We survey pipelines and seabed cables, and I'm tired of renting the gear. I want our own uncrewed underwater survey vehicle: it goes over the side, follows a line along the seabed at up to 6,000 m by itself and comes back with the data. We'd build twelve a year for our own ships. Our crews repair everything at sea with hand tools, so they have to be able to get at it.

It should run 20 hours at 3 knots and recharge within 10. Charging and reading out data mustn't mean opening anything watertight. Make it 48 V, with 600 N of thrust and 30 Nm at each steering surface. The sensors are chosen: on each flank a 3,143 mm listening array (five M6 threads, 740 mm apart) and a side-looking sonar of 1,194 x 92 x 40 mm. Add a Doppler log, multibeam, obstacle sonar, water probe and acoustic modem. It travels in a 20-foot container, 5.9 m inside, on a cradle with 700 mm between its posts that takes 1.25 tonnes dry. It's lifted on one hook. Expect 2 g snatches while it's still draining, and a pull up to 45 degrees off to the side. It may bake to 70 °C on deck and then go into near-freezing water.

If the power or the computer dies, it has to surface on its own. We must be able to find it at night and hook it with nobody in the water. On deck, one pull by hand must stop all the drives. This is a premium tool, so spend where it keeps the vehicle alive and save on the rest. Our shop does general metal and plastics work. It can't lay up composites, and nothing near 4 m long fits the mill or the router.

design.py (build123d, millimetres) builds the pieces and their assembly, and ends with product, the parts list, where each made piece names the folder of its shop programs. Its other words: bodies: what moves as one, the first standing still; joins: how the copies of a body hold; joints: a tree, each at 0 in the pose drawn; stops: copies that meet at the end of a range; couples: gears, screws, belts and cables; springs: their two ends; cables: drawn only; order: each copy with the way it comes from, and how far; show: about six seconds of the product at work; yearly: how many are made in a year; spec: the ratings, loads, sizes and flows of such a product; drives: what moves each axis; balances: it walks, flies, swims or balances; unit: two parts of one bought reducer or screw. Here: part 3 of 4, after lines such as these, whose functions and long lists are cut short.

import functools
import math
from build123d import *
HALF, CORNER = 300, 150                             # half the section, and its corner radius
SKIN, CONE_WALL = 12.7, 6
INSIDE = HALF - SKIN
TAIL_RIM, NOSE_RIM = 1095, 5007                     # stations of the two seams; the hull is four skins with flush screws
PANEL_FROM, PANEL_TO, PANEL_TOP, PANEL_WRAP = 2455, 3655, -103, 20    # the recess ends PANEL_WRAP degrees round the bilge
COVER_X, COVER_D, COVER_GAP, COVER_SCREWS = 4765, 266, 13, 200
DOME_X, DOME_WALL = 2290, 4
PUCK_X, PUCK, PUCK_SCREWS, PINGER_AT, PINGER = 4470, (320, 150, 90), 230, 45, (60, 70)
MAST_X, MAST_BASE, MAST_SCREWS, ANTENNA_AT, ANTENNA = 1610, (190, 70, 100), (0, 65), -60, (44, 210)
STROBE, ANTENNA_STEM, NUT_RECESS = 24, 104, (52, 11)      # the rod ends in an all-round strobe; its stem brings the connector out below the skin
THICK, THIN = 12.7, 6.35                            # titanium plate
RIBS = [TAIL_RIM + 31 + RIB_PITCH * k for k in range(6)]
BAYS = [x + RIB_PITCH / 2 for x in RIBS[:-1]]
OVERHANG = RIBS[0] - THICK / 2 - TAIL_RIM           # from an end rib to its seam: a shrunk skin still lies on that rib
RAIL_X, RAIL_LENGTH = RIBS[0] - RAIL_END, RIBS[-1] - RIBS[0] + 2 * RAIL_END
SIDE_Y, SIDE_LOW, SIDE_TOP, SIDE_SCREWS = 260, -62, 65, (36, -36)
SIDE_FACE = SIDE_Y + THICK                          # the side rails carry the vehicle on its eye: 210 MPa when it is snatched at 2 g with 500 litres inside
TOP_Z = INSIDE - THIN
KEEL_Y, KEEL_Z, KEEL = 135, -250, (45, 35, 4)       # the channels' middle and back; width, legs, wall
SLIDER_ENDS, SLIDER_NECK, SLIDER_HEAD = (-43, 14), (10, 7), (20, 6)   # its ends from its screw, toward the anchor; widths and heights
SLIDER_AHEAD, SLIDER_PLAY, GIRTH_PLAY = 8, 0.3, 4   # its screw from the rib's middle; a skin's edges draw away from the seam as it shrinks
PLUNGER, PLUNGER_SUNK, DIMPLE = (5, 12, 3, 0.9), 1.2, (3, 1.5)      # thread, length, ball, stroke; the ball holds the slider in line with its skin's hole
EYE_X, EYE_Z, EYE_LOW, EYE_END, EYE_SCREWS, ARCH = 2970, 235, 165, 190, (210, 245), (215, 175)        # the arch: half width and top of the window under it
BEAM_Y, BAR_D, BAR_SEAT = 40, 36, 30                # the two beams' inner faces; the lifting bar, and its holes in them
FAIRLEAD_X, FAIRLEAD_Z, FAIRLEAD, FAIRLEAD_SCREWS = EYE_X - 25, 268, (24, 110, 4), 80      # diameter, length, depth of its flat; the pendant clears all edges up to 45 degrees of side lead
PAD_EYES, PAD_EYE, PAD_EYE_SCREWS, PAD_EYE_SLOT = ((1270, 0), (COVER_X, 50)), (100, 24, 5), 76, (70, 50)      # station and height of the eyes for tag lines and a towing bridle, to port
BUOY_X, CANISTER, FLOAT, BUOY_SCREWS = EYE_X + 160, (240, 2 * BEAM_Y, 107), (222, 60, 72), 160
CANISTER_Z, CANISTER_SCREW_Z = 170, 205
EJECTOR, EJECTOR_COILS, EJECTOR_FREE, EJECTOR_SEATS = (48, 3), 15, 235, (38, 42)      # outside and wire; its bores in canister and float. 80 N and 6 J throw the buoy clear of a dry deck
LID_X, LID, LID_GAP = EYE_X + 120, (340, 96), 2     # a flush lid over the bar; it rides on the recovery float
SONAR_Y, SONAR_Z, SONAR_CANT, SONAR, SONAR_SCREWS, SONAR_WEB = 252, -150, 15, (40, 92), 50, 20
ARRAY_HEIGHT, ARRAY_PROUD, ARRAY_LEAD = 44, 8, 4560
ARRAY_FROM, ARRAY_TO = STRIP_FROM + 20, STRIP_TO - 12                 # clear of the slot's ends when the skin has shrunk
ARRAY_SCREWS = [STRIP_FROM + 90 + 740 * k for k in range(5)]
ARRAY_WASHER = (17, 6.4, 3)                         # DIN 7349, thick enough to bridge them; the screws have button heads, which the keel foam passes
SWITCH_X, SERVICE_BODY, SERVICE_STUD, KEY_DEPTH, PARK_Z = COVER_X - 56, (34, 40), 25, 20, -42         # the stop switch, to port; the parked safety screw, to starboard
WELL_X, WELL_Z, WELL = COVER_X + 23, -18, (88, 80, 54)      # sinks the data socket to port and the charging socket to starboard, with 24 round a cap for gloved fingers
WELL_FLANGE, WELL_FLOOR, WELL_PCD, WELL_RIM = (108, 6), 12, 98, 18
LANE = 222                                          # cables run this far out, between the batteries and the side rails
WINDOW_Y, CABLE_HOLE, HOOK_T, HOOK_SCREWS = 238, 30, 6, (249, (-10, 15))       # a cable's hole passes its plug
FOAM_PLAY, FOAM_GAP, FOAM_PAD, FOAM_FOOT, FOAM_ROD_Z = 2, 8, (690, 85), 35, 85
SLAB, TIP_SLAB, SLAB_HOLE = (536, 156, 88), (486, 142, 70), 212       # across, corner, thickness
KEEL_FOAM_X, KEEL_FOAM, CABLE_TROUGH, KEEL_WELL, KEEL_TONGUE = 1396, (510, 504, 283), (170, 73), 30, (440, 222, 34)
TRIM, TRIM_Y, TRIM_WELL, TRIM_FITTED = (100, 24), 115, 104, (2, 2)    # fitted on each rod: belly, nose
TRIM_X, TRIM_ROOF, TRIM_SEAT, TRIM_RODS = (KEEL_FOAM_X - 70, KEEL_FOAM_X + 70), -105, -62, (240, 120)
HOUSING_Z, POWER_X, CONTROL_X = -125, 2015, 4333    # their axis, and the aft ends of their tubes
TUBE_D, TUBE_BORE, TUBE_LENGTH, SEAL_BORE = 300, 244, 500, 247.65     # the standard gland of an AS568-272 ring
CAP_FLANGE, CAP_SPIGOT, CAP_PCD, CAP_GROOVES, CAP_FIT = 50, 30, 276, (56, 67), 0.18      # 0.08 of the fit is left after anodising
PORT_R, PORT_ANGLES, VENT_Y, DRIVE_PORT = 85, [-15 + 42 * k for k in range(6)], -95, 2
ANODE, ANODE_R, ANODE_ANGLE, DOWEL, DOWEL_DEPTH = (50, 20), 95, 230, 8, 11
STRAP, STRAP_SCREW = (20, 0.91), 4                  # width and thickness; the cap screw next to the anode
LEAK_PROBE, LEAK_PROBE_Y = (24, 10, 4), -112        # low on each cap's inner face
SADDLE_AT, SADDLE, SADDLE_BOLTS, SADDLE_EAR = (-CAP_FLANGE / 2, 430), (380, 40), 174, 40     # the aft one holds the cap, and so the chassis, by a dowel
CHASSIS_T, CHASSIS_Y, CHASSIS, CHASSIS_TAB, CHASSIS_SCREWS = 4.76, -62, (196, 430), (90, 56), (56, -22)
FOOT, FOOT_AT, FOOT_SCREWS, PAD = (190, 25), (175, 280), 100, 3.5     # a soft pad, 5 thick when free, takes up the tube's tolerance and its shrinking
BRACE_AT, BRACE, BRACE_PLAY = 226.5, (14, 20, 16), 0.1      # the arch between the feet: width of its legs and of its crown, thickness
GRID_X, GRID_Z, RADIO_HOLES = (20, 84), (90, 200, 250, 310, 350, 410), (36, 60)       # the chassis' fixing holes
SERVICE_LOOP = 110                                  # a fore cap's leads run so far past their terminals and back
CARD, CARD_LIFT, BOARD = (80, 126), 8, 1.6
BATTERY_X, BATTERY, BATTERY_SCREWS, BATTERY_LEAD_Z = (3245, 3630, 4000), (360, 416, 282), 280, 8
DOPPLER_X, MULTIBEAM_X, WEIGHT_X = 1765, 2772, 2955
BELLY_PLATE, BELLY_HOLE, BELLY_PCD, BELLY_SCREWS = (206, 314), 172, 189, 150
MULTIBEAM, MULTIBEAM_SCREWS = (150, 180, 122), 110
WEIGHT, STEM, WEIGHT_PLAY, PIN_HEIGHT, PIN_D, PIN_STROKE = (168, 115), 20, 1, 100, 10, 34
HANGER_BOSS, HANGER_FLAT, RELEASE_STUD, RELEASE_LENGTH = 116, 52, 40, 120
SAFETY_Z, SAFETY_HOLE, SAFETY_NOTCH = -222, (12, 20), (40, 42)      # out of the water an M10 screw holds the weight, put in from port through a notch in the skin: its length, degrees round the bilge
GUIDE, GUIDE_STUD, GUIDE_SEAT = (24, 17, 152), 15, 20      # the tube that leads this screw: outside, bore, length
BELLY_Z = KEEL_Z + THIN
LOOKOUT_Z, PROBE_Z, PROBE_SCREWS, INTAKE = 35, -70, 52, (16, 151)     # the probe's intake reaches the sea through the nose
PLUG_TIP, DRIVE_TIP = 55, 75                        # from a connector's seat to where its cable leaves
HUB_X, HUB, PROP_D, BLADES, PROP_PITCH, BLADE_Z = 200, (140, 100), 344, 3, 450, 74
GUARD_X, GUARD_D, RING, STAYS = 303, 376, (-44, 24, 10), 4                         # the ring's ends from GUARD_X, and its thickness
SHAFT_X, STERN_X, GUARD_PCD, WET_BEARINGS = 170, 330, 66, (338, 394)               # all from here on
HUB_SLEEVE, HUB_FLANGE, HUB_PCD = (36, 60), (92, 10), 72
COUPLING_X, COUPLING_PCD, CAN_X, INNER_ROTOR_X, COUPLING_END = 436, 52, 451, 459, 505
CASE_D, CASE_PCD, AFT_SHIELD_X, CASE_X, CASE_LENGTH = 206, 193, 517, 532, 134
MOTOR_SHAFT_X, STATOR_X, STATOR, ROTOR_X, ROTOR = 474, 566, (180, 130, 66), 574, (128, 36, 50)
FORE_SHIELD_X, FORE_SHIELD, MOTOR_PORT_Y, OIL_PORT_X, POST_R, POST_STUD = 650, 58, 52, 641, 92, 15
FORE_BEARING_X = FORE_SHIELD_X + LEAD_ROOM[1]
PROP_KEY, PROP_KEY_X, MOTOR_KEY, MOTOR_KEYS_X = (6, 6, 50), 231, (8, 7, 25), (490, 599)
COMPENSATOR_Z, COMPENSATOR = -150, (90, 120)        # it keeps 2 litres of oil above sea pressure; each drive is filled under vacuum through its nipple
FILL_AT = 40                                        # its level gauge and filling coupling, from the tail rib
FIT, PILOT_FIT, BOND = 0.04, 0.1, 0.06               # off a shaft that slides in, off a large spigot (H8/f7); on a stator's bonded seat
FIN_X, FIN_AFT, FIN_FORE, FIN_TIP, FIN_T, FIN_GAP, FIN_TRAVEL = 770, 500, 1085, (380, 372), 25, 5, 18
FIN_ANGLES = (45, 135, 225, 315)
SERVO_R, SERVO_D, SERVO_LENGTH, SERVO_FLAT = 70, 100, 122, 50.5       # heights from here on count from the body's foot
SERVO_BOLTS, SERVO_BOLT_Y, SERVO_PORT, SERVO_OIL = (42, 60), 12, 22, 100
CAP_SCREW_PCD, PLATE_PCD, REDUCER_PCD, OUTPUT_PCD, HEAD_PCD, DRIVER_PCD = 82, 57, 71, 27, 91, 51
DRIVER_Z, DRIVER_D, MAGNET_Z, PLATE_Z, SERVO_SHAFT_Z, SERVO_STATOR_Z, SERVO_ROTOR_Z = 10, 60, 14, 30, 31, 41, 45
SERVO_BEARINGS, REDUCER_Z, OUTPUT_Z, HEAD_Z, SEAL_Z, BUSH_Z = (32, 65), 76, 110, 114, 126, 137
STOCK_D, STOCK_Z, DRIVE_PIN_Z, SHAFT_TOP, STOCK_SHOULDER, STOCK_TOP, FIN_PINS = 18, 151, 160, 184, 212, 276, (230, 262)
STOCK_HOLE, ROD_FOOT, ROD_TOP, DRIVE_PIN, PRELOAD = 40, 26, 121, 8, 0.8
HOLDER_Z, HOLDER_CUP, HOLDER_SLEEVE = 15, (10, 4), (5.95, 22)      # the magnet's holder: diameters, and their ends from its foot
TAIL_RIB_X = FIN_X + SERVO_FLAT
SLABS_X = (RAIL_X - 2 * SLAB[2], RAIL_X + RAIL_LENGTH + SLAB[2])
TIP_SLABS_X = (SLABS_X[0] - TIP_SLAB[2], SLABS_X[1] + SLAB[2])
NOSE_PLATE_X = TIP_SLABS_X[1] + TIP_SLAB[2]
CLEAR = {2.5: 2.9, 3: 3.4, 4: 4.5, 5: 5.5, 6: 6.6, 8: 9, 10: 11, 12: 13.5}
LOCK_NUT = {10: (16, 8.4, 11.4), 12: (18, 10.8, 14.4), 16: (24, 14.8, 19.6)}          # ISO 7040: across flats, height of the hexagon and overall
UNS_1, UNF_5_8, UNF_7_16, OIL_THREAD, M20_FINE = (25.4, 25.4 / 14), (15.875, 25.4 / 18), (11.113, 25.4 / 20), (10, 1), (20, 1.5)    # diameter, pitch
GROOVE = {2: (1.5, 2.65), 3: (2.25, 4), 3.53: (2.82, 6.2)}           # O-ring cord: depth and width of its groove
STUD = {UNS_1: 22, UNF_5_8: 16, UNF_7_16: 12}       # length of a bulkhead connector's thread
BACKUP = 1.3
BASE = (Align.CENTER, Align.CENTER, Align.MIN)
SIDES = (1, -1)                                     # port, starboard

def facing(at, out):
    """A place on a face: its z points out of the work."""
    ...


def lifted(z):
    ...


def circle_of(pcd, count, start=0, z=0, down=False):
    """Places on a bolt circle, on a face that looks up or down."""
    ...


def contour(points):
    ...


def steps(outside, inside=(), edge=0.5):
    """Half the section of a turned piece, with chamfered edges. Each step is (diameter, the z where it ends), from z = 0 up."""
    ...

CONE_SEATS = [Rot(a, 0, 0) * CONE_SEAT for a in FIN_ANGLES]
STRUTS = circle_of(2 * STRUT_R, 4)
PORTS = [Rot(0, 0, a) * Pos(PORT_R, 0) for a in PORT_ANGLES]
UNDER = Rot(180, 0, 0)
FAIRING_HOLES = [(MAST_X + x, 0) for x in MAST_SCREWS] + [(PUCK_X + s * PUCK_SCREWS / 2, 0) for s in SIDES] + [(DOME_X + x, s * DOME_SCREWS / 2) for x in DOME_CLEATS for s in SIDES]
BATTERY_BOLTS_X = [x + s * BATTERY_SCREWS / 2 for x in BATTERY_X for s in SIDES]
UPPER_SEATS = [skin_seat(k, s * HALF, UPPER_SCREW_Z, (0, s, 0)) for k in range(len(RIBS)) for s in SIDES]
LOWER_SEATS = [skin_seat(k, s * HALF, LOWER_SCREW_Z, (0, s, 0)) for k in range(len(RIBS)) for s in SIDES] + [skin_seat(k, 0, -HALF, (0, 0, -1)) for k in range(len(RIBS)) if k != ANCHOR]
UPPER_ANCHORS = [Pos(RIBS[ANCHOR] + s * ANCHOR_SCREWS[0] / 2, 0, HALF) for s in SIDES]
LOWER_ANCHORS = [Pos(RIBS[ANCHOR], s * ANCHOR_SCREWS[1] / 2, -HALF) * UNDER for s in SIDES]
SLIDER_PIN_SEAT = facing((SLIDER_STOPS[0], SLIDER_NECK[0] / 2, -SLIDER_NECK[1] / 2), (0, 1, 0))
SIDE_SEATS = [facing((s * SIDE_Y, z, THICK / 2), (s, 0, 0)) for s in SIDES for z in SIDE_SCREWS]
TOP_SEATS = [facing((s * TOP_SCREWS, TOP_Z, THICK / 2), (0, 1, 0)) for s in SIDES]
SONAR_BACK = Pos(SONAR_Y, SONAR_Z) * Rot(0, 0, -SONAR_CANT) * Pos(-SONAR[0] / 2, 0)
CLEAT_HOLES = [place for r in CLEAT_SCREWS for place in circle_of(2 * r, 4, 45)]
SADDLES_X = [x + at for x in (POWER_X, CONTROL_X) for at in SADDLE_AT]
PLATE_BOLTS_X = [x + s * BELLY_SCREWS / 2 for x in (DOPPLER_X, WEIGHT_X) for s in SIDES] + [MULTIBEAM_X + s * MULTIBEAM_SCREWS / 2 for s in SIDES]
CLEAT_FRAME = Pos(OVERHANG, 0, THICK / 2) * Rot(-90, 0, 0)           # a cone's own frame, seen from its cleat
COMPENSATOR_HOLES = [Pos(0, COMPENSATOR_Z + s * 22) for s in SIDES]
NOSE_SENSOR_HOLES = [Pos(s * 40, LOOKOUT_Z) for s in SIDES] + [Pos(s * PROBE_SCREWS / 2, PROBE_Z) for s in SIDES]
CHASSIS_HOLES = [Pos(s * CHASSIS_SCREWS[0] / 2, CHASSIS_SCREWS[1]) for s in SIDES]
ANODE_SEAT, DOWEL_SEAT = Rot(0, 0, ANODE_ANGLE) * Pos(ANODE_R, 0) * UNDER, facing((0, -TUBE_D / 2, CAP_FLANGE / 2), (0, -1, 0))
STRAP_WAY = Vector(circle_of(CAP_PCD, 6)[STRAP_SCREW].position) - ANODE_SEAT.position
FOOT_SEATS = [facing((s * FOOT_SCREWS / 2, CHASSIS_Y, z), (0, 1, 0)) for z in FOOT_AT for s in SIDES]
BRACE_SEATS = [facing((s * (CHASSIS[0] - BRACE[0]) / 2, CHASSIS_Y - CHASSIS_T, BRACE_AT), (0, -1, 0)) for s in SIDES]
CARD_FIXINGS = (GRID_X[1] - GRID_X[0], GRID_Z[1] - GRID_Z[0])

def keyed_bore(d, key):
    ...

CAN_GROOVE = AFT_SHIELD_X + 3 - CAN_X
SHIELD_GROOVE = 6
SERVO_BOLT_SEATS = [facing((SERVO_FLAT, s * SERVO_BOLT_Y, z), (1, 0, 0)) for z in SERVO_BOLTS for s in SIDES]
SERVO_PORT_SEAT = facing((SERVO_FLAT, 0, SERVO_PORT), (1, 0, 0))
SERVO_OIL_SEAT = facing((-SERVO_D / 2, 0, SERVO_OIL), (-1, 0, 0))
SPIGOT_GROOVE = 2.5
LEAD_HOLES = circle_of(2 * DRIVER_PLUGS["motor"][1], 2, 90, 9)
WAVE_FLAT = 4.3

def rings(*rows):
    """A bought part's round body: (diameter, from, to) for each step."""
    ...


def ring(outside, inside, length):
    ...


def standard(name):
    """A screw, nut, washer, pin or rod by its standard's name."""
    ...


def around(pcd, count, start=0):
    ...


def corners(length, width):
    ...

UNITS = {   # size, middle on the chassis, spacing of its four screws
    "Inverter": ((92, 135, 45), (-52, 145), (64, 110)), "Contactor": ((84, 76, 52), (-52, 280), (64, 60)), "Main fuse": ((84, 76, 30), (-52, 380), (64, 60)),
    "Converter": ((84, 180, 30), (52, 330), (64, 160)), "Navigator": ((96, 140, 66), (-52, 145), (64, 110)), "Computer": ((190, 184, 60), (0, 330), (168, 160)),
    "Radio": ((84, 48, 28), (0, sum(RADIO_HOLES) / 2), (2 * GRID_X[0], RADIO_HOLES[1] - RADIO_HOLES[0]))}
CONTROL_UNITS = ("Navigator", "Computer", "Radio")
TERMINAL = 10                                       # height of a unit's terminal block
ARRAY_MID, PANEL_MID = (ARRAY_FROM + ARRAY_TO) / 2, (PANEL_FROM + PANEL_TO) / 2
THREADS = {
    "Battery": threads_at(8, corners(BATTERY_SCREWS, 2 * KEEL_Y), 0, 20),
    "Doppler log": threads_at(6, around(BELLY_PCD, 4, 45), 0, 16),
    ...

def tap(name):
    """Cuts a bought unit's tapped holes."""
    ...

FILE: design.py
def make_battery():
    length, width, height = BATTERY
    with BuildPart() as p:
        Box(*BATTERY, align=BASE)
        fillet(p.edges().filter_by(Axis.Z), 20)
        with Locations((0, 0, height - 14)):        # the bladder lies in a well in the lid
            Cylinder(110, 14, align=BASE, mode=Mode.SUBTRACT)
            Cylinder(100, 10, align=BASE)
        with Locations((25, width / 2, BATTERY_LEAD_Z - KEEL_Z)):
            Box(50, LANE + 14 - width / 2, 26, align=(Align.CENTER, Align.MIN, Align.CENTER))
        tap("Battery")
    return p.part


def make_doppler_log():
    face = -HALF - BELLY_Z
    with BuildPart() as p:
        add(rings((BELLY_HOLE - 4, face, 110), (BELLY_PLATE[0], 0, 18), (30, 110, 130)))
        with Locations((0, 0, face)), PolarLocations(46, 4):
            Cylinder(30, 3, align=BASE, mode=Mode.SUBTRACT)
        tap("Doppler log")
    return p.part


def make_multibeam_sonar():
    with BuildPart() as p:
        with BuildSketch(Plane.XY.offset(-HALF - KEEL_Z)):
            RectangleRounded(*MULTIBEAM[:2], 8)
        extrude(amount=MULTIBEAM[2])
        Box(MULTIBEAM[0], BELLY_PLATE[1], 14, align=BASE)
        tap("Multibeam sonar")
    return p.part


def make_receiving_array():
    with BuildPart() as p:
        Box(ARRAY_TO - ARRAY_FROM, ARRAY_HEIGHT, HALF + ARRAY_PROUD - SIDE_FACE, align=BASE)
        fillet(p.edges().filter_by(Axis.X).group_by(Axis.Z)[-1], 16)
        tap("Receiving array")
    return p.part


def make_side_sonar():
    with BuildPart() as p:
        Box(PANEL_TO - PANEL_FROM - 6, SONAR[1], SONAR[0], align=BASE)
        tap("Side sonar")
    return p.part


def make_release_actuator():
    with BuildPart() as p:
        add(rings((M20_FINE[0], -RELEASE_STUD, 0), (40, 0, RELEASE_LENGTH)))
        add(rings((PIN_D + 0.1, -RELEASE_STUD, 80)), mode=Mode.SUBTRACT)
    return p.part


def make_release_pin():
    tip = -RELEASE_STUD - PIN_STROKE
    with BuildPart() as p:
        revolve(contour([(0, tip), (PIN_D / 2 - 1.5, tip), (PIN_D / 2, tip + 2.5), (PIN_D / 2, 40), (0, 40)]), Axis.Z)
    return p.part

def keyed_ring(outside, bore, length, well=0):
    with BuildPart() as p:
        Cylinder(outside / 2, length, align=BASE)
        extrude(keyed_bore(bore, MOTOR_KEY), length, mode=Mode.SUBTRACT)
        if well:
            Cylinder(18, well, align=BASE, mode=Mode.SUBTRACT)
    return p.part


def make_outer_magnet_rotor():
    length = COUPLING_END - COUPLING_X
    with BuildPart() as p:
        revolve(steps([(140, length)], [(30, 12), (116, length)]), Axis.Z)
        tap("Outer magnet rotor")
    return p.part


def make_compensator():
    with BuildPart() as p:
        Cylinder(COMPENSATOR[0] / 2, COMPENSATOR[1], align=BASE)
        with Locations(facing((0, 0, FILL_AT), (0, -1, 0))):
            Cylinder(7, COMPENSATOR[0] / 2 + 20, align=BASE)
        tap("Compensator")
    return p.part


EJECTOR_Z = INSIDE - FLOAT[2] - EJECTOR_SEATS[0]


def make_recovery_canister():
    """Holds the pendant, its messenger line and the float's latch."""
    with BuildPart() as p:
        Box(*CANISTER, align=BASE)
        with BuildSketch(Plane.XY.offset(INSIDE - FLOAT[2] - CANISTER_Z)):
            SlotOverall(FLOAT[0] + 1, FLOAT[1] + 1)
        extrude(amount=FLOAT[2], mode=Mode.SUBTRACT)
        with BuildSketch(Plane.XY.offset(INSIDE - FLOAT[2] - CANISTER_Z)):      # the ejector's seat
            Circle(EJECTOR[0] / 2 + 1)
        extrude(amount=-EJECTOR_SEATS[0], mode=Mode.SUBTRACT)
        with Locations((0, 0, EJECTOR_Z - CANISTER_Z)):                         # its first coil grips this spigot
            Cylinder(EJECTOR[0] / 2 - EJECTOR[1], 2 * EJECTOR[1], align=BASE)
        tap("Recovery canister")
    return p.part


def make_recovery_float():
    with BuildPart() as p:
        with BuildSketch():
            SlotOverall(*FLOAT[:2])
        extrude(amount=FLOAT[2])
        Cylinder(EJECTOR[0] / 2 + 1, EJECTOR_SEATS[1], align=BASE, mode=Mode.SUBTRACT)
        tap("Recovery float")
    return p.part


def make_stop_switch():
    with BuildPart() as p:
        add(rings((M20_FINE[0], -SERVICE_STUD, 0), (SERVICE_BODY[0], 0, SERVICE_BODY[1])))
        add(rings((10.1, -SERVICE_STUD, KEY_DEPTH)), mode=Mode.SUBTRACT)
    return p.part


def make_stop_key():
    """Its magnet closes the switch. Pulled out by its knob, it stops all drives until it is put back."""
    neck, top = KEY_DEPTH + SERVICE_STUD + 1, KEY_DEPTH + HALF + ARRAY_PROUD - SIDE_Y
    return rings((10, 0, neck), (14, neck, top - 3), (34, top - 3, top))


def spring_pin(d, length):
    with BuildPart() as p:
        add(ring(d, 0.6 * d, length))
        Box(d, 0.4, length, align=(Align.MIN, Align.CENTER, Align.MIN), mode=Mode.SUBTRACT)
    return p.part


def make_lead_bush():
    with BuildPart() as p:
        add(rings((7.06, -9, 0), (8.4, 0, 1)))
        add(rings((5, -9, 1)), mode=Mode.SUBTRACT)
    return p.part


def make_circular_spline():
    with BuildPart() as p:
        add(rings((48 - FIT / 2, -3, 0), (79, 0, 16), (62, 16, 34)))
        add(rings((44, -3, 34)), mode=Mode.SUBTRACT)
        with PolarLocations(REDUCER_PCD / 2, 6):
            Cylinder(CLEAR[4] / 2, 16, align=BASE, mode=Mode.SUBTRACT)
    return p.part


def make_flexspline():
    with BuildPart() as p:
        add(rings((43.8, 2, 34), (38, 34, 37)))
        add(rings((40, 2, 20), (6, 20, 34), (10, 33.5, 37)), mode=Mode.SUBTRACT)
        tap("Flexspline")
    return p.part


def make_wave_generator():
    with BuildPart() as p:
        add(rings((18, -1, 3), (39.8, 3, 16)))
        with BuildSketch(Plane.XY.offset(-1)):
            Circle(5)
            with Locations((WAVE_FLAT + 5, 0)):
                Rectangle(10, 10, mode=Mode.SUBTRACT)
        extrude(amount=17, mode=Mode.SUBTRACT)
    return p.part


# ================================================================ where each copy stands
AXIS = Pos(0, 0, HALF)                              # the belly lies at z = 0
TURNED = Rot(0, 0, 180)


def station(x, y=0, z=0, aft=False):
    """A place on the vehicle whose z points to the nose (or aft), and whose y points up."""
    return Pos(x, y, z) * Plane.YZ.location * Rot(0, 180 * aft, 0)


def each(parents, *places):
    return [parent * place for parent in parents for place in places]


def below(points, z):
    return [Pos(x, y, z) * UNDER for x, y in points]


def flank(x, y, z, side):
    """A place that looks out to one side, with its x to the nose."""
    return Pos(x, side * y, z) * Rot(-90 * side, 0, 0)


CONES = [Pos(TAIL_RIM, 0) * TURNED, Pos(NOSE_RIM, 0)]
MID_RIBS = [station(x + THICK / 2, aft=True) if x < EYE_X else station(x - THICK / 2) for x in RIBS[1:-1]]       # their countersinks look away from the lifting beams
END_RIBS = [station(RIBS[0] - THICK / 2), station(RIBS[-1] + THICK / 2, aft=True)]
ALL_RIBS = END_RIBS[:1] + MID_RIBS + END_RIBS[1:]
HOOKED = ((1, -1), (2, -1), (3, -1), (3, 1))        # rib and side
HOOKS = [station(RIBS[k] + THICK / 2 + HOOK_T * (s < 0), aft=s < 0) for k, s in HOOKED]
TAIL_RIB, NOSE_PLATE = station(TAIL_RIB_X), station(NOSE_PLATE_X)
SONARS = [Pos(PANEL_MID, s * SONAR_BACK.position.X, SONAR_BACK.position.Y) * Rot(-s * (90 + SONAR_CANT), 0, 0) for s in SIDES]
ARRAY_SEATS = [flank(x, SIDE_Y, 0, s) * UNDER for s in SIDES for x in ARRAY_SCREWS]
COVERS = [flank(COVER_X, INSIDE, 0, s) for s in SIDES]
UPPER_FOAM = [Pos(x, 0) * turn for x in BAYS for turn in (Location(), TURNED)]
EYE_BAY = 2
BELLY_TRIM, NOSE_TRIM = [Pos(x, 0, TRIM_ROOF) * UNDER for x in TRIM_X], each([NOSE_PLATE], *circle_of(2 * TRIM_Y, 2, z=THIN))
TRIM_SEATS, TRIM_HANG = [Pos(x, 0, TRIM_SEAT) for x in TRIM_X], 3 + LOCK_NUT[10][2]      # a washer and a nut hold each belly rod at its top
WELLS = [flank(WELL_X, SIDE_FACE + WELL_FLANGE[1] - WELL[2], WELL_Z, s) for s in SIDES]
DATA_AT, CHARGING_AT = each(WELLS, lifted(WELL_FLOOR))
SLIDERS = sorted(each(UPPER_SEATS + LOWER_SEATS, lifted(-SKIN)), key=lambda seat: seat.position.X > RIBS[1])      # the aftmost rib's five come first
PAD_EYES_AT, FAIRLEADS = [flank(x, SIDE_FACE, z, 1) for x, z in PAD_EYES], [flank(FAIRLEAD_X, BEAM_Y, FAIRLEAD_Z, s) for s in SIDES]
KEEL_RODS = [Pos(KEEL_FOAM_X, s * KEEL_Y, KEEL_Z) for s in SIDES]
KEEL_WELLS, KEEL_NUTS = each(KEEL_RODS, lifted(KEEL_FOAM[2] - KEEL_WELL)), each(KEEL_RODS, lifted(-KEEL[2]) * UNDER)
TUBES = [station(x, 0, HOUSING_Z) for x in (POWER_X, CONTROL_X)]
CAPS = each(TUBES, lifted(-CAP_FLANGE), lifted(TUBE_LENGTH + CAP_FLANGE) * Rot(0, 180, 0))
SHELVES = each(TUBES, lifted(CAP_SPIGOT))
SADDLES = [station(x - SADDLE[1] / 2, 0, HOUSING_Z) for x in SADDLES_X]
on_shelf = lambda x, z: Pos(x, CHASSIS_Y, z) * Rot(-90, 0, 0)
UNIT_PLACES = {name: SHELVES[name in CONTROL_UNITS] * on_shelf(*middle) for name, (_, middle, _) in UNITS.items()}
CARDS = each(SHELVES, on_shelf(sum(GRID_X) / 2, sum(GRID_Z[:2]) / 2) * lifted(CARD_LIFT))
CAP_PORTS = each(CAPS, *[port * UNDER for port in PORTS])
MOTOR_PORTS = each([station(FORE_SHIELD_X)], *circle_of(2 * MOTOR_PORT_Y, 2, 0, FORE_SHIELD))
DRIVE_PORTS, POWER_PORTS, ANTENNA_PORTS = [CAP_PORTS[DRIVE_PORT], MOTOR_PORTS[0]], [CAP_PORTS[k] for k in (6, 8, 9, 10)], [CAP_PORTS[14]]
VENT_PORTS = each(CAPS, Pos(0, VENT_Y) * UNDER)     # the last of them takes the data cable
SIGNAL_PORTS = [port for port in CAP_PORTS + VENT_PORTS[3:] + MOTOR_PORTS if not any(port is other for other in DRIVE_PORTS + POWER_PORTS + ANTENNA_PORTS)]
BELLY = [Pos(x, 0, BELLY_Z) for x in (DOPPLER_X, WEIGHT_X)]
RELEASE = BELLY[1] * facing((0, HANGER_FLAT, PIN_HEIGHT), (0, 1, 0))
PUCK_AT, MAST_AT, DOME_AT = [Pos(x, 0, HALF) for x in (PUCK_X, MAST_X, DOME_X)]
ANTENNA_FOOT, MODEM_AT = MAST_AT * Pos(ANTENNA_AT, 0, MAST_BASE[2]), Pos(DOME_X, 0, INSIDE)
ANTENNA_PLUG, MODEM_PLUG = ANTENNA_FOOT * lifted(-ANTENNA_STEM) * UNDER, MODEM_AT * UNDER
SPINNER_SEAT, GUARD_SEATS = station(SHAFT_X - 19, aft=True), each([station(STERN_X - 14)], *circle_of(GUARD_PCD, 4, 45, down=True))
HUB_SEATS = each([station(HUB_X)], *circle_of(HUB_PCD, 6, down=True))
STOCKS = [Pos(FIN_X, 0) * Rot(a, 0, 0) for a in FIN_ANGLES]
SERVOS = each(STOCKS, lifted(SERVO_R))
in_servos = lambda *places: each(SERVOS, *[lifted(place) if isinstance(place, (int, float)) else place for place in places])
keel_bolts = lambda stations: below([(x, s * KEEL_Y) for x in stations for s in SIDES], KEEL_Z - KEEL[2])
key_at = lambda x, key, d: station(x) * Pos(d / 2 - key[1] / 2 - 0.5, 0)
seal_at = lambda z, cord: z + GROOVE[cord][1] / 2

PLACES = {
    # skins
    "Tail cone": CONES[:1], "Nose": CONES[1:], "Upper skin": [Pos(TAIL_RIM, 0)], "Lower skin": [Pos(TAIL_RIM, 0)],
    "Cone screw": each(CONES, *CONE_SEATS), "Skin screw": UPPER_SEATS + LOWER_SEATS + UPPER_ANCHORS + LOWER_ANCHORS, "Aft skin slider": SLIDERS[:5], "Skin slider": SLIDERS[5:],
    "Slider plunger": each(SLIDERS, Pos(-SLIDER_AHEAD, 0, -PLUNGER_SUNK)), "Slider pin": each(SLIDERS, SLIDER_PIN_SEAT * lifted(-(SLIDER_NECK[0] + SLIDER_HEAD[0]) / 2)),
    "Key cover": COVERS[:1], "Round cover": COVERS[1:], "Cover post": each(COVERS, *circle_of(COVER_SCREWS, 2, down=True)), "Cover screw": each(COVERS, *circle_of(COVER_SCREWS, 2, z=SKIN)),
    "Eye lid": [Pos(LID_X, 0, INSIDE)], "Lid screw": each([Pos(BUOY_X, 0, HALF)], *circle_of(BUOY_SCREWS, 2)),
    "Dome": [DOME_AT], "Aft dome cleat": [DOME_AT], "Fore dome cleat": [DOME_AT], "Puck": [PUCK_AT], "Mast base": [MAST_AT],
    "Fairing screw": below(FAIRING_HOLES, INSIDE),
    "Pinger": [PUCK_AT * Pos(PINGER_AT, 0, 8)], "Pinger screw": [PUCK_AT * Pos(PINGER_AT, 0) * UNDER],
    "Antenna": [ANTENNA_FOOT], "Strobe": [ANTENNA_FOOT * lifted(ANTENNA[1] - STROBE)], "Antenna nut": [MAST_AT * Pos(ANTENNA_AT, 0, NUT_RECESS[1]) * UNDER], "Antenna plug": [ANTENNA_PLUG, *ANTENNA_PORTS],
    # frame
    "Rib": MID_RIBS, "End rib": END_RIBS,
    "Side rail": [Pos(RAIL_X, y) * Rot(90, 0, 0) for y in (SIDE_FACE, -SIDE_Y)], "Top rail": [Pos(RAIL_X, 0, TOP_Z)], "Keel rail": [Pos(RAIL_X, s * KEEL_Y, KEEL_Z) * UNDER for s in SIDES],
    "Side rail screw": each(each(ALL_RIBS, *SIDE_SEATS), lifted(THICK)), "Keel rail screw": keel_bolts(RIBS), "Top rail screw": each(each(ALL_RIBS, *TOP_SEATS), lifted(THIN)),
    "Cone cleat": each(CONES, *[Rot(a, 0, 0) * CLEAT_FRAME.inverse() for a in FIN_ANGLES]), "Cleat screw": each(END_RIBS, *[lifted(THICK) * place for place in CLEAT_HOLES]),
    "Cable hook": HOOKS, "Hook screw": [station(RIBS[k] + THICK / 2 + HOOK_T, s * HOOK_SCREWS[0], z) for k, s in HOOKED for z in HOOK_SCREWS[1]],
    "Lifting eye": [Pos(RIBS[2] + THICK / 2, y) * Rot(90, 0, 0) for y in (BEAM_Y + THICK, -BEAM_Y)], "Lifting bar": [flank(EYE_X, -BEAM_Y - THICK, EYE_Z, 1)],
    "Recovery canister": [Pos(BUOY_X, 0, CANISTER_Z)], "Recovery float": [Pos(BUOY_X, 0, INSIDE - FLOAT[2])], "Ejector spring": [Pos(BUOY_X, 0, EJECTOR_Z)],
    "Fairlead": FAIRLEADS, "Fairlead screw": each(FAIRLEADS, *circle_of(FAIRLEAD_SCREWS, 2, z=THICK)), "Pad eye": PAD_EYES_AT, "Pad eye screw": each(PAD_EYES_AT, *circle_of(PAD_EYE_SCREWS, 2, z=PAD_EYE[2])),
    "Canister screw": [flank(BUOY_X + end * BUOY_SCREWS / 2, BEAM_Y + THICK, CANISTER_SCREW_Z, s) for s in SIDES for end in SIDES],
    "Eye screw": [station(RIBS[k] + way * THICK / 2, s * (BEAM_Y + THICK / 2), z, aft=way < 0) for k, way in ((2, -1), (3, 1)) for s in SIDES for z in EYE_SCREWS],
    "Tail rib": [TAIL_RIB], "Tail strut": each([TAIL_RIB * lifted(THICK)], *STRUTS), "Nose plate": [NOSE_PLATE], "Nose strut": each([station(NOSE_RIM - OVERHANG)], *STRUTS),
    "Strut screw": each(END_RIBS, *[lifted(THICK) * place for place in STRUTS]), "Strut bolt": each([TAIL_RIB * UNDER, NOSE_PLATE * lifted(THIN)], *STRUTS),
    "Trim weight": each(BELLY_TRIM, *[lifted(TRIM_HANG + k * TRIM[1]) for k in range(TRIM_FITTED[0])]) + each(NOSE_TRIM, *[lifted(k * TRIM[1]) for k in range(TRIM_FITTED[1])]),
    "Belly trim rod": each(TRIM_SEATS, lifted(TRIM_HANG + 4)), "Nose trim rod": each(NOSE_TRIM, lifted(TRIM_RODS[1] - THIN)), "Trim washer": TRIM_SEATS + BELLY_TRIM,
    "Trim nut": each(TRIM_SEATS + BELLY_TRIM, lifted(3)) + each(BELLY_TRIM, lifted(TRIM_HANG + TRIM_FITTED[0] * TRIM[1])) + each(NOSE_TRIM, lifted(TRIM_FITTED[1] * TRIM[1])),
    "Belly plate": each(BELLY, lifted(-THIN)), "Belly screw": keel_bolts(PLATE_BOLTS_X), "Flange screw": each(BELLY, *circle_of(BELLY_PCD, 4, 45, -THIN, down=True)),
    # buoyancy
    "Upper foam": UPPER_FOAM[:2 * EYE_BAY] + UPPER_FOAM[2 * EYE_BAY + 2:], "Eye foam": UPPER_FOAM[2 * EYE_BAY:2 * EYE_BAY + 2],
    "Keel foam": [Pos(KEEL_FOAM_X, 0, KEEL_Z)], "End foam": [station(x) for x in SLABS_X], "Tip foam": [station(x) for x in TIP_SLABS_X],
    "Seam foam": [station(SLABS_X[0] + SLAB[2]), station(SLABS_X[1], aft=True)],
    "Cross rod": [flank(x, -SIDE_Y, FOAM_ROD_Z, 1) for x in BAYS], "Rod screw": [flank(x, SIDE_FACE, FOAM_ROD_Z, s) for x in BAYS for s in SIDES], "Keel rod": each(KEEL_WELLS, lifted(21)),
    "Foam washer": KEEL_WELLS, "Keel washer": KEEL_NUTS, "Rod nut": each(KEEL_WELLS, lifted(3)) + each(KEEL_NUTS, lifted(2.5)),
    # housings
    "Housing tube": TUBES, "Drive cap": CAPS[:1], "Housing cap": CAPS[1:], "Cap screw": each(CAPS, *[seat * lifted(STRAP[1] * (k == STRAP_SCREW)) for k, seat in enumerate(circle_of(CAP_PCD, 6, down=True))]),
    "Bond strap": each(CAPS, Location(Plane(ANODE_SEAT.position, STRAP_WAY, (0, 0, -1)))), "Leak probe": each(CAPS, Pos(0, LEAK_PROBE_Y, CAP_FLANGE + CAP_SPIGOT)),
    "Anode": each(CAPS, ANODE_SEAT * lifted(STRAP[1])), "Anode screw": each(CAPS, ANODE_SEAT * lifted(STRAP[1] + ANODE[1])), "Cap dowel": each(CAPS[::2], DOWEL_SEAT * lifted(-DOWEL_DEPTH)),
    "Drive socket": DRIVE_PORTS, "Drive plug": DRIVE_PORTS, "Antenna socket": ANTENNA_PORTS,
    "Housing seal": each(CAPS, *[lifted(z + 2.4) for z in CAP_GROOVES]), "Backup ring": each(CAPS, *[lifted(z + GROOVE[3.53][1] - BACKUP) for z in CAP_GROOVES]),
    "Relief valve": VENT_PORTS[::2], "Vent plug": VENT_PORTS[1:2], "Power socket": POWER_PORTS, "Power plug": POWER_PORTS, "Signal socket": SIGNAL_PORTS, "Signal plug": [MODEM_PLUG, *SIGNAL_PORTS],
    "Chassis": SHELVES, "Chassis screw": each(SHELVES, *[lifted(CHASSIS_T) * place for place in CHASSIS_HOLES]),
    "Chassis foot": each(SHELVES, *[lifted(z - FOOT[1] / 2) for z in FOOT_AT]), "Foot pad": each(SHELVES, *[lifted(z - FOOT[1] / 2) for z in FOOT_AT]), "Foot screw": each(SHELVES, *FOOT_SEATS),
    "Chassis brace": each(SHELVES, lifted(BRACE_AT - BRACE[2] / 2)), "Brace screw": each(SHELVES, *BRACE_SEATS),
    **{name: [place] for name, place in UNIT_PLACES.items()},
    "Unit screw": [place * seat for name, place in UNIT_PLACES.items() for seat in below(corners(*UNITS[name][2]), -CHASSIS_T)],
    "Distribution board": CARDS[:1], "Autopilot board": CARDS[1:],
    "Board spacer": each(CARDS, *[Pos(x, y, -CARD_LIFT) for x, y in corners(*CARD_FIXINGS)]), "Board screw": each(CARDS, *[Pos(x, y, BOARD) for x, y in corners(*CARD_FIXINGS)]),
    "Saddle": SADDLES, "Saddle cap": SADDLES, "Saddle screw": keel_bolts(SADDLES_X),
    "Saddle bolt": each(SADDLES, *[facing((s * SADDLE_BOLTS, 1 + SADDLE_EAR, SADDLE[1] / 2), (0, 1, 0)) for s in SIDES]),
    # batteries, sensors, drop weight
    "Battery": [Pos(x, 0, KEEL_Z) for x in BATTERY_X], "Battery screw": keel_bolts(BATTERY_BOLTS_X),
    "Doppler log": BELLY[:1], "Multibeam sonar": [Pos(MULTIBEAM_X, 0, KEEL_Z)],
    "Receiving array": [flank(ARRAY_MID, SIDE_FACE, 0, s) for s in SIDES], "Array washer": ARRAY_SEATS, "Array screw": each(ARRAY_SEATS, lifted(ARRAY_WASHER[2])),
    "Side sonar": SONARS, "Sonar screw": each(SONARS, *below([hole["from"][:2] for hole in THREADS["Side sonar"]], -SONAR_WEB)),
    "Acoustic modem": [MODEM_AT], "Obstacle sonar": [NOSE_PLATE * Pos(0, LOOKOUT_Z, THIN)], "Sea probe": [NOSE_PLATE * Pos(0, PROBE_Z, THIN)],
    "Sensor screw": each([Pos(DOME_X, 0, TOP_Z)], *circle_of(90, 2, down=True)) + each([NOSE_PLATE], *[place * UNDER for place in NOSE_SENSOR_HOLES]),
    "Socket well": WELLS, "Well screw": each(WELLS, *circle_of(WELL_PCD, 2, 90, WELL[2])), "Charging socket": [CHARGING_AT], "Key cap": [CHARGING_AT], "Data socket": [DATA_AT], "Data cap": [DATA_AT],
    "Stop switch": [flank(SWITCH_X, SIDE_Y, 0, 1) * UNDER], "Stop key": [flank(SWITCH_X, SIDE_Y - KEY_DEPTH, 0, 1)],
    "Service nut": [flank(SWITCH_X, SIDE_FACE, 0, 1), *each(WELLS, UNDER)], "Safety screw": [flank(SWITCH_X, SIDE_FACE, PARK_Z, -1)],
    "Weight hanger": BELLY[1:], "Release actuator": [RELEASE], "Release pin": [RELEASE], "Drop weight": [Pos(WEIGHT_X, 0, -HALF)], "Safety guide": [flank(WEIGHT_X, BELLY_PLATE[0] / 2 - GUIDE_STUD, SAFETY_Z, 1)],
    # propeller and its drive
    "Spinner": [station(0)], "Spinner washer": [SPINNER_SEAT], "Spinner screw": [SPINNER_SEAT * lifted(1.6)], "Propeller": [station(HUB_X)], "Propeller key": [key_at(PROP_KEY_X, PROP_KEY, 20)],
    "Hub washer": [station(HUB_X, aft=True)], "Hub nut": [station(HUB_X - 3, aft=True)], "Thrust sleeve": [station(HUB_X + HUB_SLEEVE[1])],
    "Propeller hub": [station(HUB_X)], "Propeller washer": HUB_SEATS, "Propeller screw": each(HUB_SEATS, lifted(1.6)),
    "Guard": [station(GUARD_X)], "Guard washer": GUARD_SEATS, "Guard screw": each(GUARD_SEATS, lifted(1.6)),
    "Propeller shaft": [station(SHAFT_X)], "Stern housing": [station(STERN_X)],
    "Wet bearing inner": [station(x) for x in WET_BEARINGS], "Wet bearing outer": [station(x) for x in WET_BEARINGS],
    "Inner spacer": [station(WET_BEARINGS[0] + 12)], "Outer spacer": [station(WET_BEARINGS[0] + 12)],
    "Outer magnet rotor": [station(COUPLING_X)], "Coupling screw": each([station(COUPLING_X - 8)], *circle_of(COUPLING_PCD, 4, 45, down=True)),
    "Can": [station(CAN_X)], "Can seal": [station(seal_at(CAN_X + CAN_GROOVE, 3))],
    "Inner magnet rotor": [station(INNER_ROTOR_X)], "End washer": [station(MOTOR_SHAFT_X - 1, aft=True)], "End screw": [station(MOTOR_SHAFT_X - 4, aft=True)],
    "Aft shield": [station(AFT_SHIELD_X)], "Aft shield seal": [station(seal_at(CASE_X + SHIELD_GROOVE, 3))], "Motor case": [station(CASE_X)],
    "Fore shield": [station(FORE_SHIELD_X)], "Fore shield seal": [station(seal_at(FORE_SHIELD_X + SHIELD_GROOVE, 3))],
    "Shield screw": each([station(FORE_SHIELD_X + FORE_SHIELD)], *circle_of(CASE_PCD, 6, 15)), "Case screw": each([station(CASE_X - 24)], *circle_of(CASE_PCD, 6, 15, down=True)),
    "Motor stator": [station(STATOR_X)], "Motor rotor": [station(ROTOR_X)], "Motor shaft": [station(MOTOR_SHAFT_X)],
    "Motor key": [key_at(x, MOTOR_KEY, d) for x, d in zip(MOTOR_KEYS_X, (25, ROTOR[1]))],
    "Motor bearing inner": [station(CASE_X), station(FORE_BEARING_X)], "Motor bearing outer": [station(CASE_X), station(FORE_BEARING_X)], "Wave spring": [station(FORE_BEARING_X + 16)],
    "Motor post": each([station(FORE_SHIELD_X + FORE_SHIELD - POST_STUD)], *circle_of(2 * POST_R, 4)), "Post screw": each([TAIL_RIB], *circle_of(2 * POST_R, 4, z=THICK)),
    "Compensator": [station(TAIL_RIB_X, 0, COMPENSATOR_Z, aft=True)], "Compensator screw": each([TAIL_RIB * lifted(THICK)], *COMPENSATOR_HOLES),
    "Motor nipple": [Pos(OIL_PORT_X, 0, -CASE_D / 2) * UNDER],
    # fins and servos
    "Fin": each(STOCKS, Rot(90, 0, 0)), "Fin pin": in_servos(*[facing((0, -12, z), (0, 1, 0)) for z in FIN_PINS]), "Fin stock": in_servos(STOCK_Z), "Stock screw": in_servos(SHAFT_TOP + 10),
    "Servo body": SERVOS, "Servo bolt": each(in_servos(*SERVO_BOLT_SEATS), lifted(THICK)), "Servo cap": in_servos(-8), "Servo cap seal": in_servos(seal_at(2 * SPIGOT_GROOVE, 2)),
    "Servo cap screw": in_servos(*circle_of(CAP_SCREW_PCD, 4, 45, -8, down=True)), "Driver board": in_servos(DRIVER_Z), "Driver screw": in_servos(*circle_of(DRIVER_PCD, 3, 60, DRIVER_Z + BOARD)),
    "Bearing plate": in_servos(PLATE_Z), "Wave washer": in_servos(SERVO_BEARINGS[0] - PRELOAD), "Lead bush": each(in_servos(PLATE_Z), *LEAD_HOLES), "Plate screw": in_servos(*circle_of(PLATE_PCD, 3, 60, PLATE_Z, down=True)),
    "Servo stator": in_servos(SERVO_STATOR_Z), "Servo rotor": in_servos(SERVO_ROTOR_Z), "Servo shaft": in_servos(SERVO_SHAFT_Z),
    "Servo bearing inner": in_servos(*SERVO_BEARINGS), "Servo bearing outer": in_servos(*SERVO_BEARINGS),
    "Circular spline": in_servos(REDUCER_Z), "Flexspline": in_servos(REDUCER_Z), "Wave generator": in_servos(REDUCER_Z), "Reducer screw": in_servos(*circle_of(REDUCER_PCD, 6, 0, REDUCER_Z + 16)),
    "Output shaft": in_servos(OUTPUT_Z), "Output screw": in_servos(*circle_of(OUTPUT_PCD, 6, 0, OUTPUT_Z + 9)), "Drive pin": in_servos(facing((-20, 0, DRIVE_PIN_Z), (1, 0, 0))),
    "Encoder rod": in_servos(ROD_FOOT), "Magnet holder": in_servos(HOLDER_Z), "Encoder magnet": in_servos(MAGNET_Z),

    "Servo head": in_servos(HEAD_Z), "Servo head seal": in_servos(seal_at(HEAD_Z + SPIGOT_GROOVE, 2)), "Head screw": in_servos(*circle_of(HEAD_PCD, 6, 30, SERVO_LENGTH + 8)),
    "Lip seal": in_servos(SEAL_Z), "Stock bush": in_servos(BUSH_Z),
    "Servo socket": in_servos(SERVO_PORT_SEAT), "Servo plug": in_servos(SERVO_PORT_SEAT), "Oil nipple": in_servos(SERVO_OIL_SEAT),
}
PLACES["Oil nipple"] += PLACES.pop("Motor nipple")

STANDARD = {
    "Cone screw": "ISO10642 M5x16", "Skin screw": "ISO10642 M5x20", "Lid screw": "ISO10642 M5x20", "Cover screw": "ISO10642 M5x35", "Fairing screw": "TAPPING 4.8x25", "Pinger screw": "ISO4762 M6x16", "Antenna nut": "ISO4035 M20x1.5",
    "Side rail screw": "ISO4762 M6x25", "Keel rail screw": "ISO4762 M6x16", "Hook screw": "ISO4762 M5x16", "Top rail screw": "ISO10642 M6x16", "Cleat screw": "ISO10642 M5x25", "Eye screw": "ISO10642 M8x30", "Strut screw": "ISO10642 M10x30", "Strut bolt": "ISO4762 M10x25",
    "Belly trim rod": f"ROD M10x{TRIM_RODS[0]}", "Nose trim rod": f"ROD M10x{TRIM_RODS[1]}", "Trim nut": "ISO7040 M10", "Canister screw": "ISO4762 M6x25", "Well screw": "ISO4762 M4x16", "Safety screw": "ISO4762 M10x40",
    "Fairlead screw": "ISO4762 M6x25", "Pad eye screw": "ISO4762 M8x16", "Brace screw": "ISO4762 M4x16",
    "Belly screw": "ISO4762 M6x12", "Flange screw": "ISO4762 M6x20", "Rod screw": "ISO4762 M8x25", "Keel rod": "ROD M12x300", "Keel washer": "ISO7089 M12", "Rod nut": "ISO7040 M12",
    "Cap screw": "ISO4762 M6x60", "Housing seal": "ORING 240.89x3.53", "Anode screw": "ISO4762 M6x30", "Cap dowel": "ISO2338 8x20",
    "Chassis screw": "ISO4762 M6x12", "Foot screw": "ISO10642 M4x12", "Unit screw": "ISO4762 M4x12", "Board screw": "ISO4762 M3x16", "Saddle screw": "ISO4762 M8x25", "Saddle bolt": "ISO4762 M10x70",
    "Battery screw": "ISO4762 M8x20", "Array screw": "ISO7380 M6x25", "Sonar screw": "ISO4762 M6x30", "Sensor screw": "ISO4762 M6x16", "Service nut": "ISO4035 M20x1.5",
    "Spinner washer": "ISO7089 M6", "Guard washer": "ISO7089 M6", "Spinner screw": "ISO4762 M6x30", "Hub washer": "ISO7089 M16", "Hub nut": "ISO7040 M16", "Guard screw": "ISO4762 M6x25", "Coupling screw": "ISO4762 M6x16", "End screw": "ISO4762 M6x16",
    "Propeller washer": "ISO7089 M6", "Propeller screw": "ISO4762 M6x60", "Shield screw": "ISO4762 M6x55",
    "Can seal": "ORING 112x3", "Aft shield seal": "ORING 167x3", "Fore shield seal": "ORING 173x3", "Case screw": "ISO4762 M6x35", "Post screw": "ISO4762 M8x25", "Compensator screw": "ISO4762 M6x25",
    "Stock screw": "ISO4762 M6x20", "Servo bolt": "ISO4762 M6x20", "Servo cap seal": "ORING 60x2", "Servo cap screw": "ISO4762 M4x16", "Driver screw": "ISO4762 M2.5x8", "Plate screw": "ISO4762 M3x16",
    "Reducer screw": "ISO4762 M4x25", "Output screw": "ISO4762 M5x12", "Drive pin": "ISO2338 8x40", "Servo head seal": "ORING 78x2", "Head screw": "ISO4762 M4x16",
}


def copies(name, piece=None):
    piece = piece or standard(STANDARD[name])
    return [AXIS * place * piece for place in PLACES[name]]


# ================================================================ cables
def cable(d, finish, *points):
    """A cable from corner to corner, bent at 3.2 diameters."""
    points = [Vector(point) + AXIS.position for point in points]
    ways = [(b - a).normalized() for a, b in zip(points, points[1:])]
    through = [(points[0], ways[0])]
    for corner, into, out in zip(points[1:], ways, ways[1:]):
        turn = math.radians(into.get_angle(out))
        if turn > 0.01:
            leg = max(3.2 * d * math.tan(turn / 2), d)
            through += [(corner - into * leg, into), (corner + out * leg, out)]
    through.append((points[-1], ways[-1]))
    return {"d": d, "finish": finish, "through": [["hull", [round(v, 2) for v in at], [round(v, 4) for v in way]] for at, way in through]}


POWER, SIGNAL, HOSE, ROPE = "orange rubber", "black rubber", "#c8a23c plastic", "#d9d9d0 plastic"
PORT_YZ = [(port.position.X, HOUSING_Z + port.position.Y) for port in PORTS] + [(0, HOUSING_Z + VENT_Y)]      # from low port, over the top, to low starboard; the lowest


def from_cap(tube, fore, port, lead, tip=PLUG_TIP):
    """Where a cable leaves its plug on a housing's cap, and its first corner, lead further on."""
    way = 1 if fore else -1
    x = tube + TUBE_LENGTH * fore + way * (CAP_FLANGE + tip)
    return (x, *PORT_YZ[port]), (x + way * lead, *PORT_YZ[port])


def tail_cables():
    """From the power housing, over the Doppler log, along the keel foam's trough and through the end foam."""
    def aft(d, finish, port, lane, x, y, z, tip=PLUG_TIP):
        return cable(d, finish, *from_cap(POWER_X, False, port, d + 10, tip), (1780, *lane), (1110, *lane), (960, y, z), (x + tip, y, z))

    motor, corner = FORE_SHIELD_X + FORE_SHIELD, (SERVO_R + SERVO_PORT) / math.sqrt(2)
    return [aft(22, POWER, DRIVE_PORT, (30, -15), motor, MOTOR_PORT_Y, 0, DRIVE_TIP), aft(8, SIGNAL, 3, (-30, -15), motor, -MOTOR_PORT_Y, 0),
            *[aft(10, POWER, port, (s * 72, z), TAIL_RIB_X, s * corner, up * corner) for port, s, z, up in ((1, 1, 10, 1), (4, -1, 10, 1), (0, 1, -25, -1), (5, -1, -25, -1))]]


def power_cables():
    """Forward from the power housing, along the port side; the charging cable, which is dead at sea, along the other."""
    start = lambda port, lead=30: from_cap(POWER_X, True, port, lead)
    to_pack = lambda x, z: [(x - 170, LANE, z), (x - 50, LANE, BATTERY_LEAD_Z), (x, LANE, BATTERY_LEAD_Z)]
    link = from_cap(CONTROL_X, False, 1, 40)
    return [cable(14, POWER, *start(3), (2760, 0, BATTERY_LEAD_Z), (3000, LANE, BATTERY_LEAD_Z), (BATTERY_X[0], LANE, BATTERY_LEAD_Z)),
            cable(14, POWER, *start(2), (2760, 50, -16), (2980, LANE, -16), *to_pack(BATTERY_X[1], -16)),
            cable(14, POWER, *start(1), (2760, 95, -33), (2950, LANE, -33), *to_pack(BATTERY_X[2], -33)),
            cable(12, POWER, *start(4), (2760, -50, -50), (3020, LANE, -50), (link[1][0], LANE, -50), *link[::-1]),
            cable(12, POWER, *start(5, 20), (2760, -150, -68), (2950, -LANE, -68), (4400, -LANE, -68), (4640, -160, WELL_Z), (WELL_X, -160, WELL_Z), (CHARGING_AT * lifted(-SERVICE_STUD)).position),
            cable(8, SIGNAL, *start(0, 110), (2850, 206, BELLY_Z + PIN_HEIGHT), (WEIGHT_X, 206, BELLY_Z + PIN_HEIGHT), (WEIGHT_X, HANGER_FLAT + RELEASE_LENGTH, BELLY_Z + PIN_HEIGHT))]


def signal_cables():
    """To the control housing, most of them along the starboard side. All run below the upper foam, which lifts out without them."""
    aft = lambda port, lead=26: from_cap(CONTROL_X, False, port, lead)[::-1]
    fore = lambda port: from_cap(CONTROL_X, True, port, 26)[::-1]
    bay, end = aft(0)[0][0], fore(0)[0][0]
    lane = lambda port, z: [(bay, -LANE, z), *aft(port)]

    def from_deck(plug, slack, side, port, z):
        """It comes up beside the second rib, past the end of the foam's pads. Its free end is laid in from above, with slack to lift the skin or the top rail."""
        x, _, tip = (plug * lifted(PLUG_TIP)).position
        drop = RIBS[1] + 23 * side
        return cable(8, SIGNAL, (x, 0, tip), (x, 0, 190), (x + slack * side, 0, 190), (x + slack * side, 0, 135), (drop, 0, 135), (drop, 0, -9), (drop, -110, -9), (drop, -LANE, z), *lane(port, z))

    sonar = lambda s: (PANEL_TO - 3, s * SONAR_Y, SONAR_Z)
    array = lambda s, port: cable(8, SIGNAL, (ARRAY_LEAD, s * SIDE_FACE, 0), (ARRAY_LEAD, s * 195, 0), (ARRAY_LEAD + 80, s * 195, 20), (end, s * 195, 20), *fore(port))
    return [from_deck(ANTENNA_PLUG, 350, -1, 2, -9), from_deck(MODEM_PLUG, 210, 1, 4, -33),
            cable(8, SIGNAL, (DOPPLER_X, -15, BELLY_Z + 120), (DOPPLER_X, -130, BELLY_Z + 120), (DOPPLER_X, -130, -21), (1820, -150, -21), (1860, -LANE, -21), *lane(3, -21)),
            cable(8, SIGNAL, (MULTIBEAM_X, -MULTIBEAM[1] / 2, -200), (MULTIBEAM_X, -170, -200), (2900, -170, -60), (3020, -LANE, -45), *lane(5, -45)),
            cable(8, SIGNAL, sonar(1), (3760, SONAR_Y, SONAR_Z), (4050, LANE - 4, -88), (bay, LANE - 4, -88), *aft(0)), cable(8, SIGNAL, sonar(-1), (end, -SONAR_Y, SONAR_Z), *fore(5)),
            array(1, 1), array(-1, 4),
            cable(8, SIGNAL, (SWITCH_X, SIDE_Y - SERVICE_BODY[1], 0), (SWITCH_X, 140, 0), (end, 140, 0), *fore(2)),
            cable(8, SIGNAL, (DATA_AT * lifted(-SERVICE_STUD)).position, (WELL_X, 175, WELL_Z), (4900, 175, HOUSING_Z), (end, 120, -200), *fore(6)),
            cable(8, SIGNAL, *fore(3)[::-1], (5110, 0, LOOKOUT_Z), (NOSE_PLATE_X + THIN, 0, LOOKOUT_Z)),
            cable(6, SIGNAL, *from_cap(CONTROL_X, True, 0, 14), (4980, 40, -80), (5110, 0, PROBE_Z), (NOSE_PLATE_X + THIN, 0, PROBE_Z))]


def oil_hoses():
    """From the compensator's end face to the motor and to each servo."""
    face, corner, tip = TAIL_RIB_X - COMPENSATOR[1], (SERVO_R + SERVO_OIL) / math.sqrt(2), FIN_X - SERVO_D / 2 - 24
    hoses = [cable(6, HOSE, (face, 0, COMPENSATOR_Z), (OIL_PORT_X, 0, COMPENSATOR_Z), (OIL_PORT_X, 0, -CASE_D / 2 - 24))]
    for s in SIDES:
        hoses += [cable(6, HOSE, (face, s * 20, COMPENSATOR_Z - 15), (672, s * 20, COMPENSATOR_Z - 15), (672, s * corner, -corner), (tip, s * corner, -corner)),
                  cable(6, HOSE, (face, s * 20, COMPENSATOR_Z + 15), (660, s * 20, COMPENSATOR_Z + 15), (660, s * 110, -90), (660, s * 145, 0), (670, s * corner, corner), (tip, s * corner, corner))]
    return hoses


def pendant():
    """The eye of the recovery pendant, round the lifting bar: two parts of 10 mm HMPE rope, 95 kN each."""
    face, back = BUOY_X - CANISTER[0] / 2, EYE_X - BAR_D / 2 - 6
    return [cable(10, ROPE, *[(x, 0, EYE_Z + 33 * s) for x, s in ((face, 1), (back, 1), (back, -1), (face, -1))])]


# The sockets on the housings' two boards, from each board's middle
DISTRIBUTION_PLUGS = {"supply": (0, -53), "fin 1": (-28, 30), "fin 2": (-10, 30), "fin 3": (10, 30), "fin 4": (28, 30), "inverter": (17, 57), "link": (-25, -32), "control": (18, -36), "contactor": (-28, -6), "release": (28, -6),
                      "packs": (3, 57), "aft probe": (-30, 43), "fore probe": (-19, -56)}
AUTOPILOT_PLUGS = {"link": (0, 52), "navigator": (-22, -22), "computer": (0, -52), "switch": (22, -22), "aft probe": (18, 52), "fore probe": (-19, -52)}
PHASES = around(8.4, 3, 90)                         # three cores of 16 mm2 side by side in a port
JST = 7                                             # height of a socket on a board


def housing_leads():
    """Inside the two housings, from each bulkhead socket to its terminal, and from unit to unit."""
    on_unit = lambda name, x=0, y=0: (UNIT_PLACES[name] * Pos(x, y, UNITS[name][0][2] + TERMINAL)).position
    on_card = lambda k, name: (CARDS[k] * Pos(*(DISTRIBUTION_PLUGS, AUTOPILOT_PLUGS)[k][name], BOARD + JST)).position

    def ending(fore, end, high, low):
        return [(end.X - 30 * fore, end.Y, high), *[(end.X - SERVICE_LOOP, end.Y, high), (end.X - SERVICE_LOOP, end.Y, low), (end.X, end.Y, low)] * fore, end]

    def lead(tube, fore, port, d, end, aside=(0, 0), size=UNF_5_8):
        """A fore cap's leads have a loop, so that the cap can stand 200 off its tube while their keyed plugs are joined."""
        way, y, z = -1 if fore else 1, PORT_YZ[port][0] + aside[0], PORT_YZ[port][1] + aside[1]
        face, low = tube + TUBE_LENGTH * fore + way * CAP_SPIGOT, HOUSING_Z + 22
        high = low + 6.6 * d if fore else max(z, HOUSING_Z + 38)
        off = 5 if z < HOUSING_Z + CHASSIS_Y else 3.4 * d + 1         # the lowest port's lead rises between the cap and the shelf's end
        rise = [(face + way * off, y, level) for level in ((z, high) if z < HOUSING_Z else (z,))]
        return cable(d, POWER if d > 4 else SIGNAL, (face - way * (CAP_FLANGE + CAP_SPIGOT - STUD[size]), y, z), *rise, *ending(fore, end, high, low))

    def probe(k, fore):
        x = (POWER_X, CONTROL_X)[k] + TUBE_LENGTH * fore + (-1 if fore else 1) * (CAP_SPIGOT + LEAK_PROBE[2] / 2)
        high, end = HOUSING_Z + 26, on_card(k, "fore probe" if fore else "aft probe")
        return cable(2, SIGNAL, (x, LEAK_PROBE[0] / 2, HOUSING_Z + LEAK_PROBE_Y), (x, 55, HOUSING_Z - 85), (x, 55, high), *ending(fore, end, high, high - 14))

    def jumper(d, a, b, high):
        return cable(d, POWER if d > 4 else SIGNAL, a, (a.X, a.Y, HOUSING_Z + high), (b.X, b.Y, HOUSING_Z + high), b)

    return [*[lead(POWER_X, False, DRIVE_PORT, 7, on_unit("Inverter", 20 - 20 * k, -10), aside, UNS_1) for k, aside in enumerate(PHASES)], lead(POWER_X, False, 3, 3, on_unit("Inverter", -10, 40)),
            *[lead(POWER_X, False, port, 4, on_card(0, f"fin {k + 1}")) for k, port in enumerate((4, 5, 0, 1))],
            *[lead(POWER_X, True, port, 11, on_unit("Main fuse", x, y)) for port, x, y in ((3, 10.5, -10), (2, 22, 0), (1, 33.5, 10))], lead(POWER_X, True, 5, 10, on_unit("Main fuse", -1, 0)),
            lead(POWER_X, True, 4, 5, on_card(0, "link")), lead(POWER_X, True, 4, 3, on_card(0, "control")), lead(POWER_X, True, 0, 3, on_card(0, "release")),
            jumper(10, on_unit("Main fuse", -12, 24), on_unit("Contactor", -12, -10), 34), jumper(10, on_unit("Contactor", -12, 20), on_unit("Inverter", -12, -45), 34),
            jumper(10, on_unit("Main fuse", -26, 24), on_unit("Inverter", -26, -45), 34),
            jumper(5, on_unit("Main fuse", 10, 24), on_unit("Converter", 0, -10), -2), jumper(5, on_unit("Converter", 0, 70), on_card(0, "supply"), 5),
            jumper(3, on_card(0, "contactor"), on_unit("Contactor", 25, 20), 18), jumper(3, on_card(0, "inverter"), on_unit("Inverter", 28, 45), 10), jumper(3, on_card(0, "packs"), on_unit("Main fuse", 30, 26), 0),
            *[probe(k, fore) for k in range(2) for fore in (False, True)],
            lead(CONTROL_X, False, 1, 3, on_card(1, "link")), lead(CONTROL_X, False, 1, 5, on_unit("Computer", 76, 70)), lead(CONTROL_X, True, 2, 3, on_card(1, "switch")),
            *[lead(CONTROL_X, False, port, 3, on_unit("Computer", 50 - 25 * k, 70)) for k, port in enumerate((0, 3, 4, 5))],
            lead(CONTROL_X, False, 2, 3, on_unit("Radio", 25, 0)), jumper(3, on_unit("Radio", -20, 0), on_unit("Computer", -55, 70), 34),
            *[lead(CONTROL_X, True, port, 3, on_unit("Computer", 70 - 35 * k, -50)) for k, port in enumerate((0, 1, 3, 4, 5))], lead(CONTROL_X, True, 6, 3, on_unit("Computer", 17, -50)),
            jumper(3, on_card(1, "navigator"), on_unit("Navigator", 25, -22), 30), jumper(3, on_card(1, "computer"), on_unit("Computer", 60, 50), 26)]
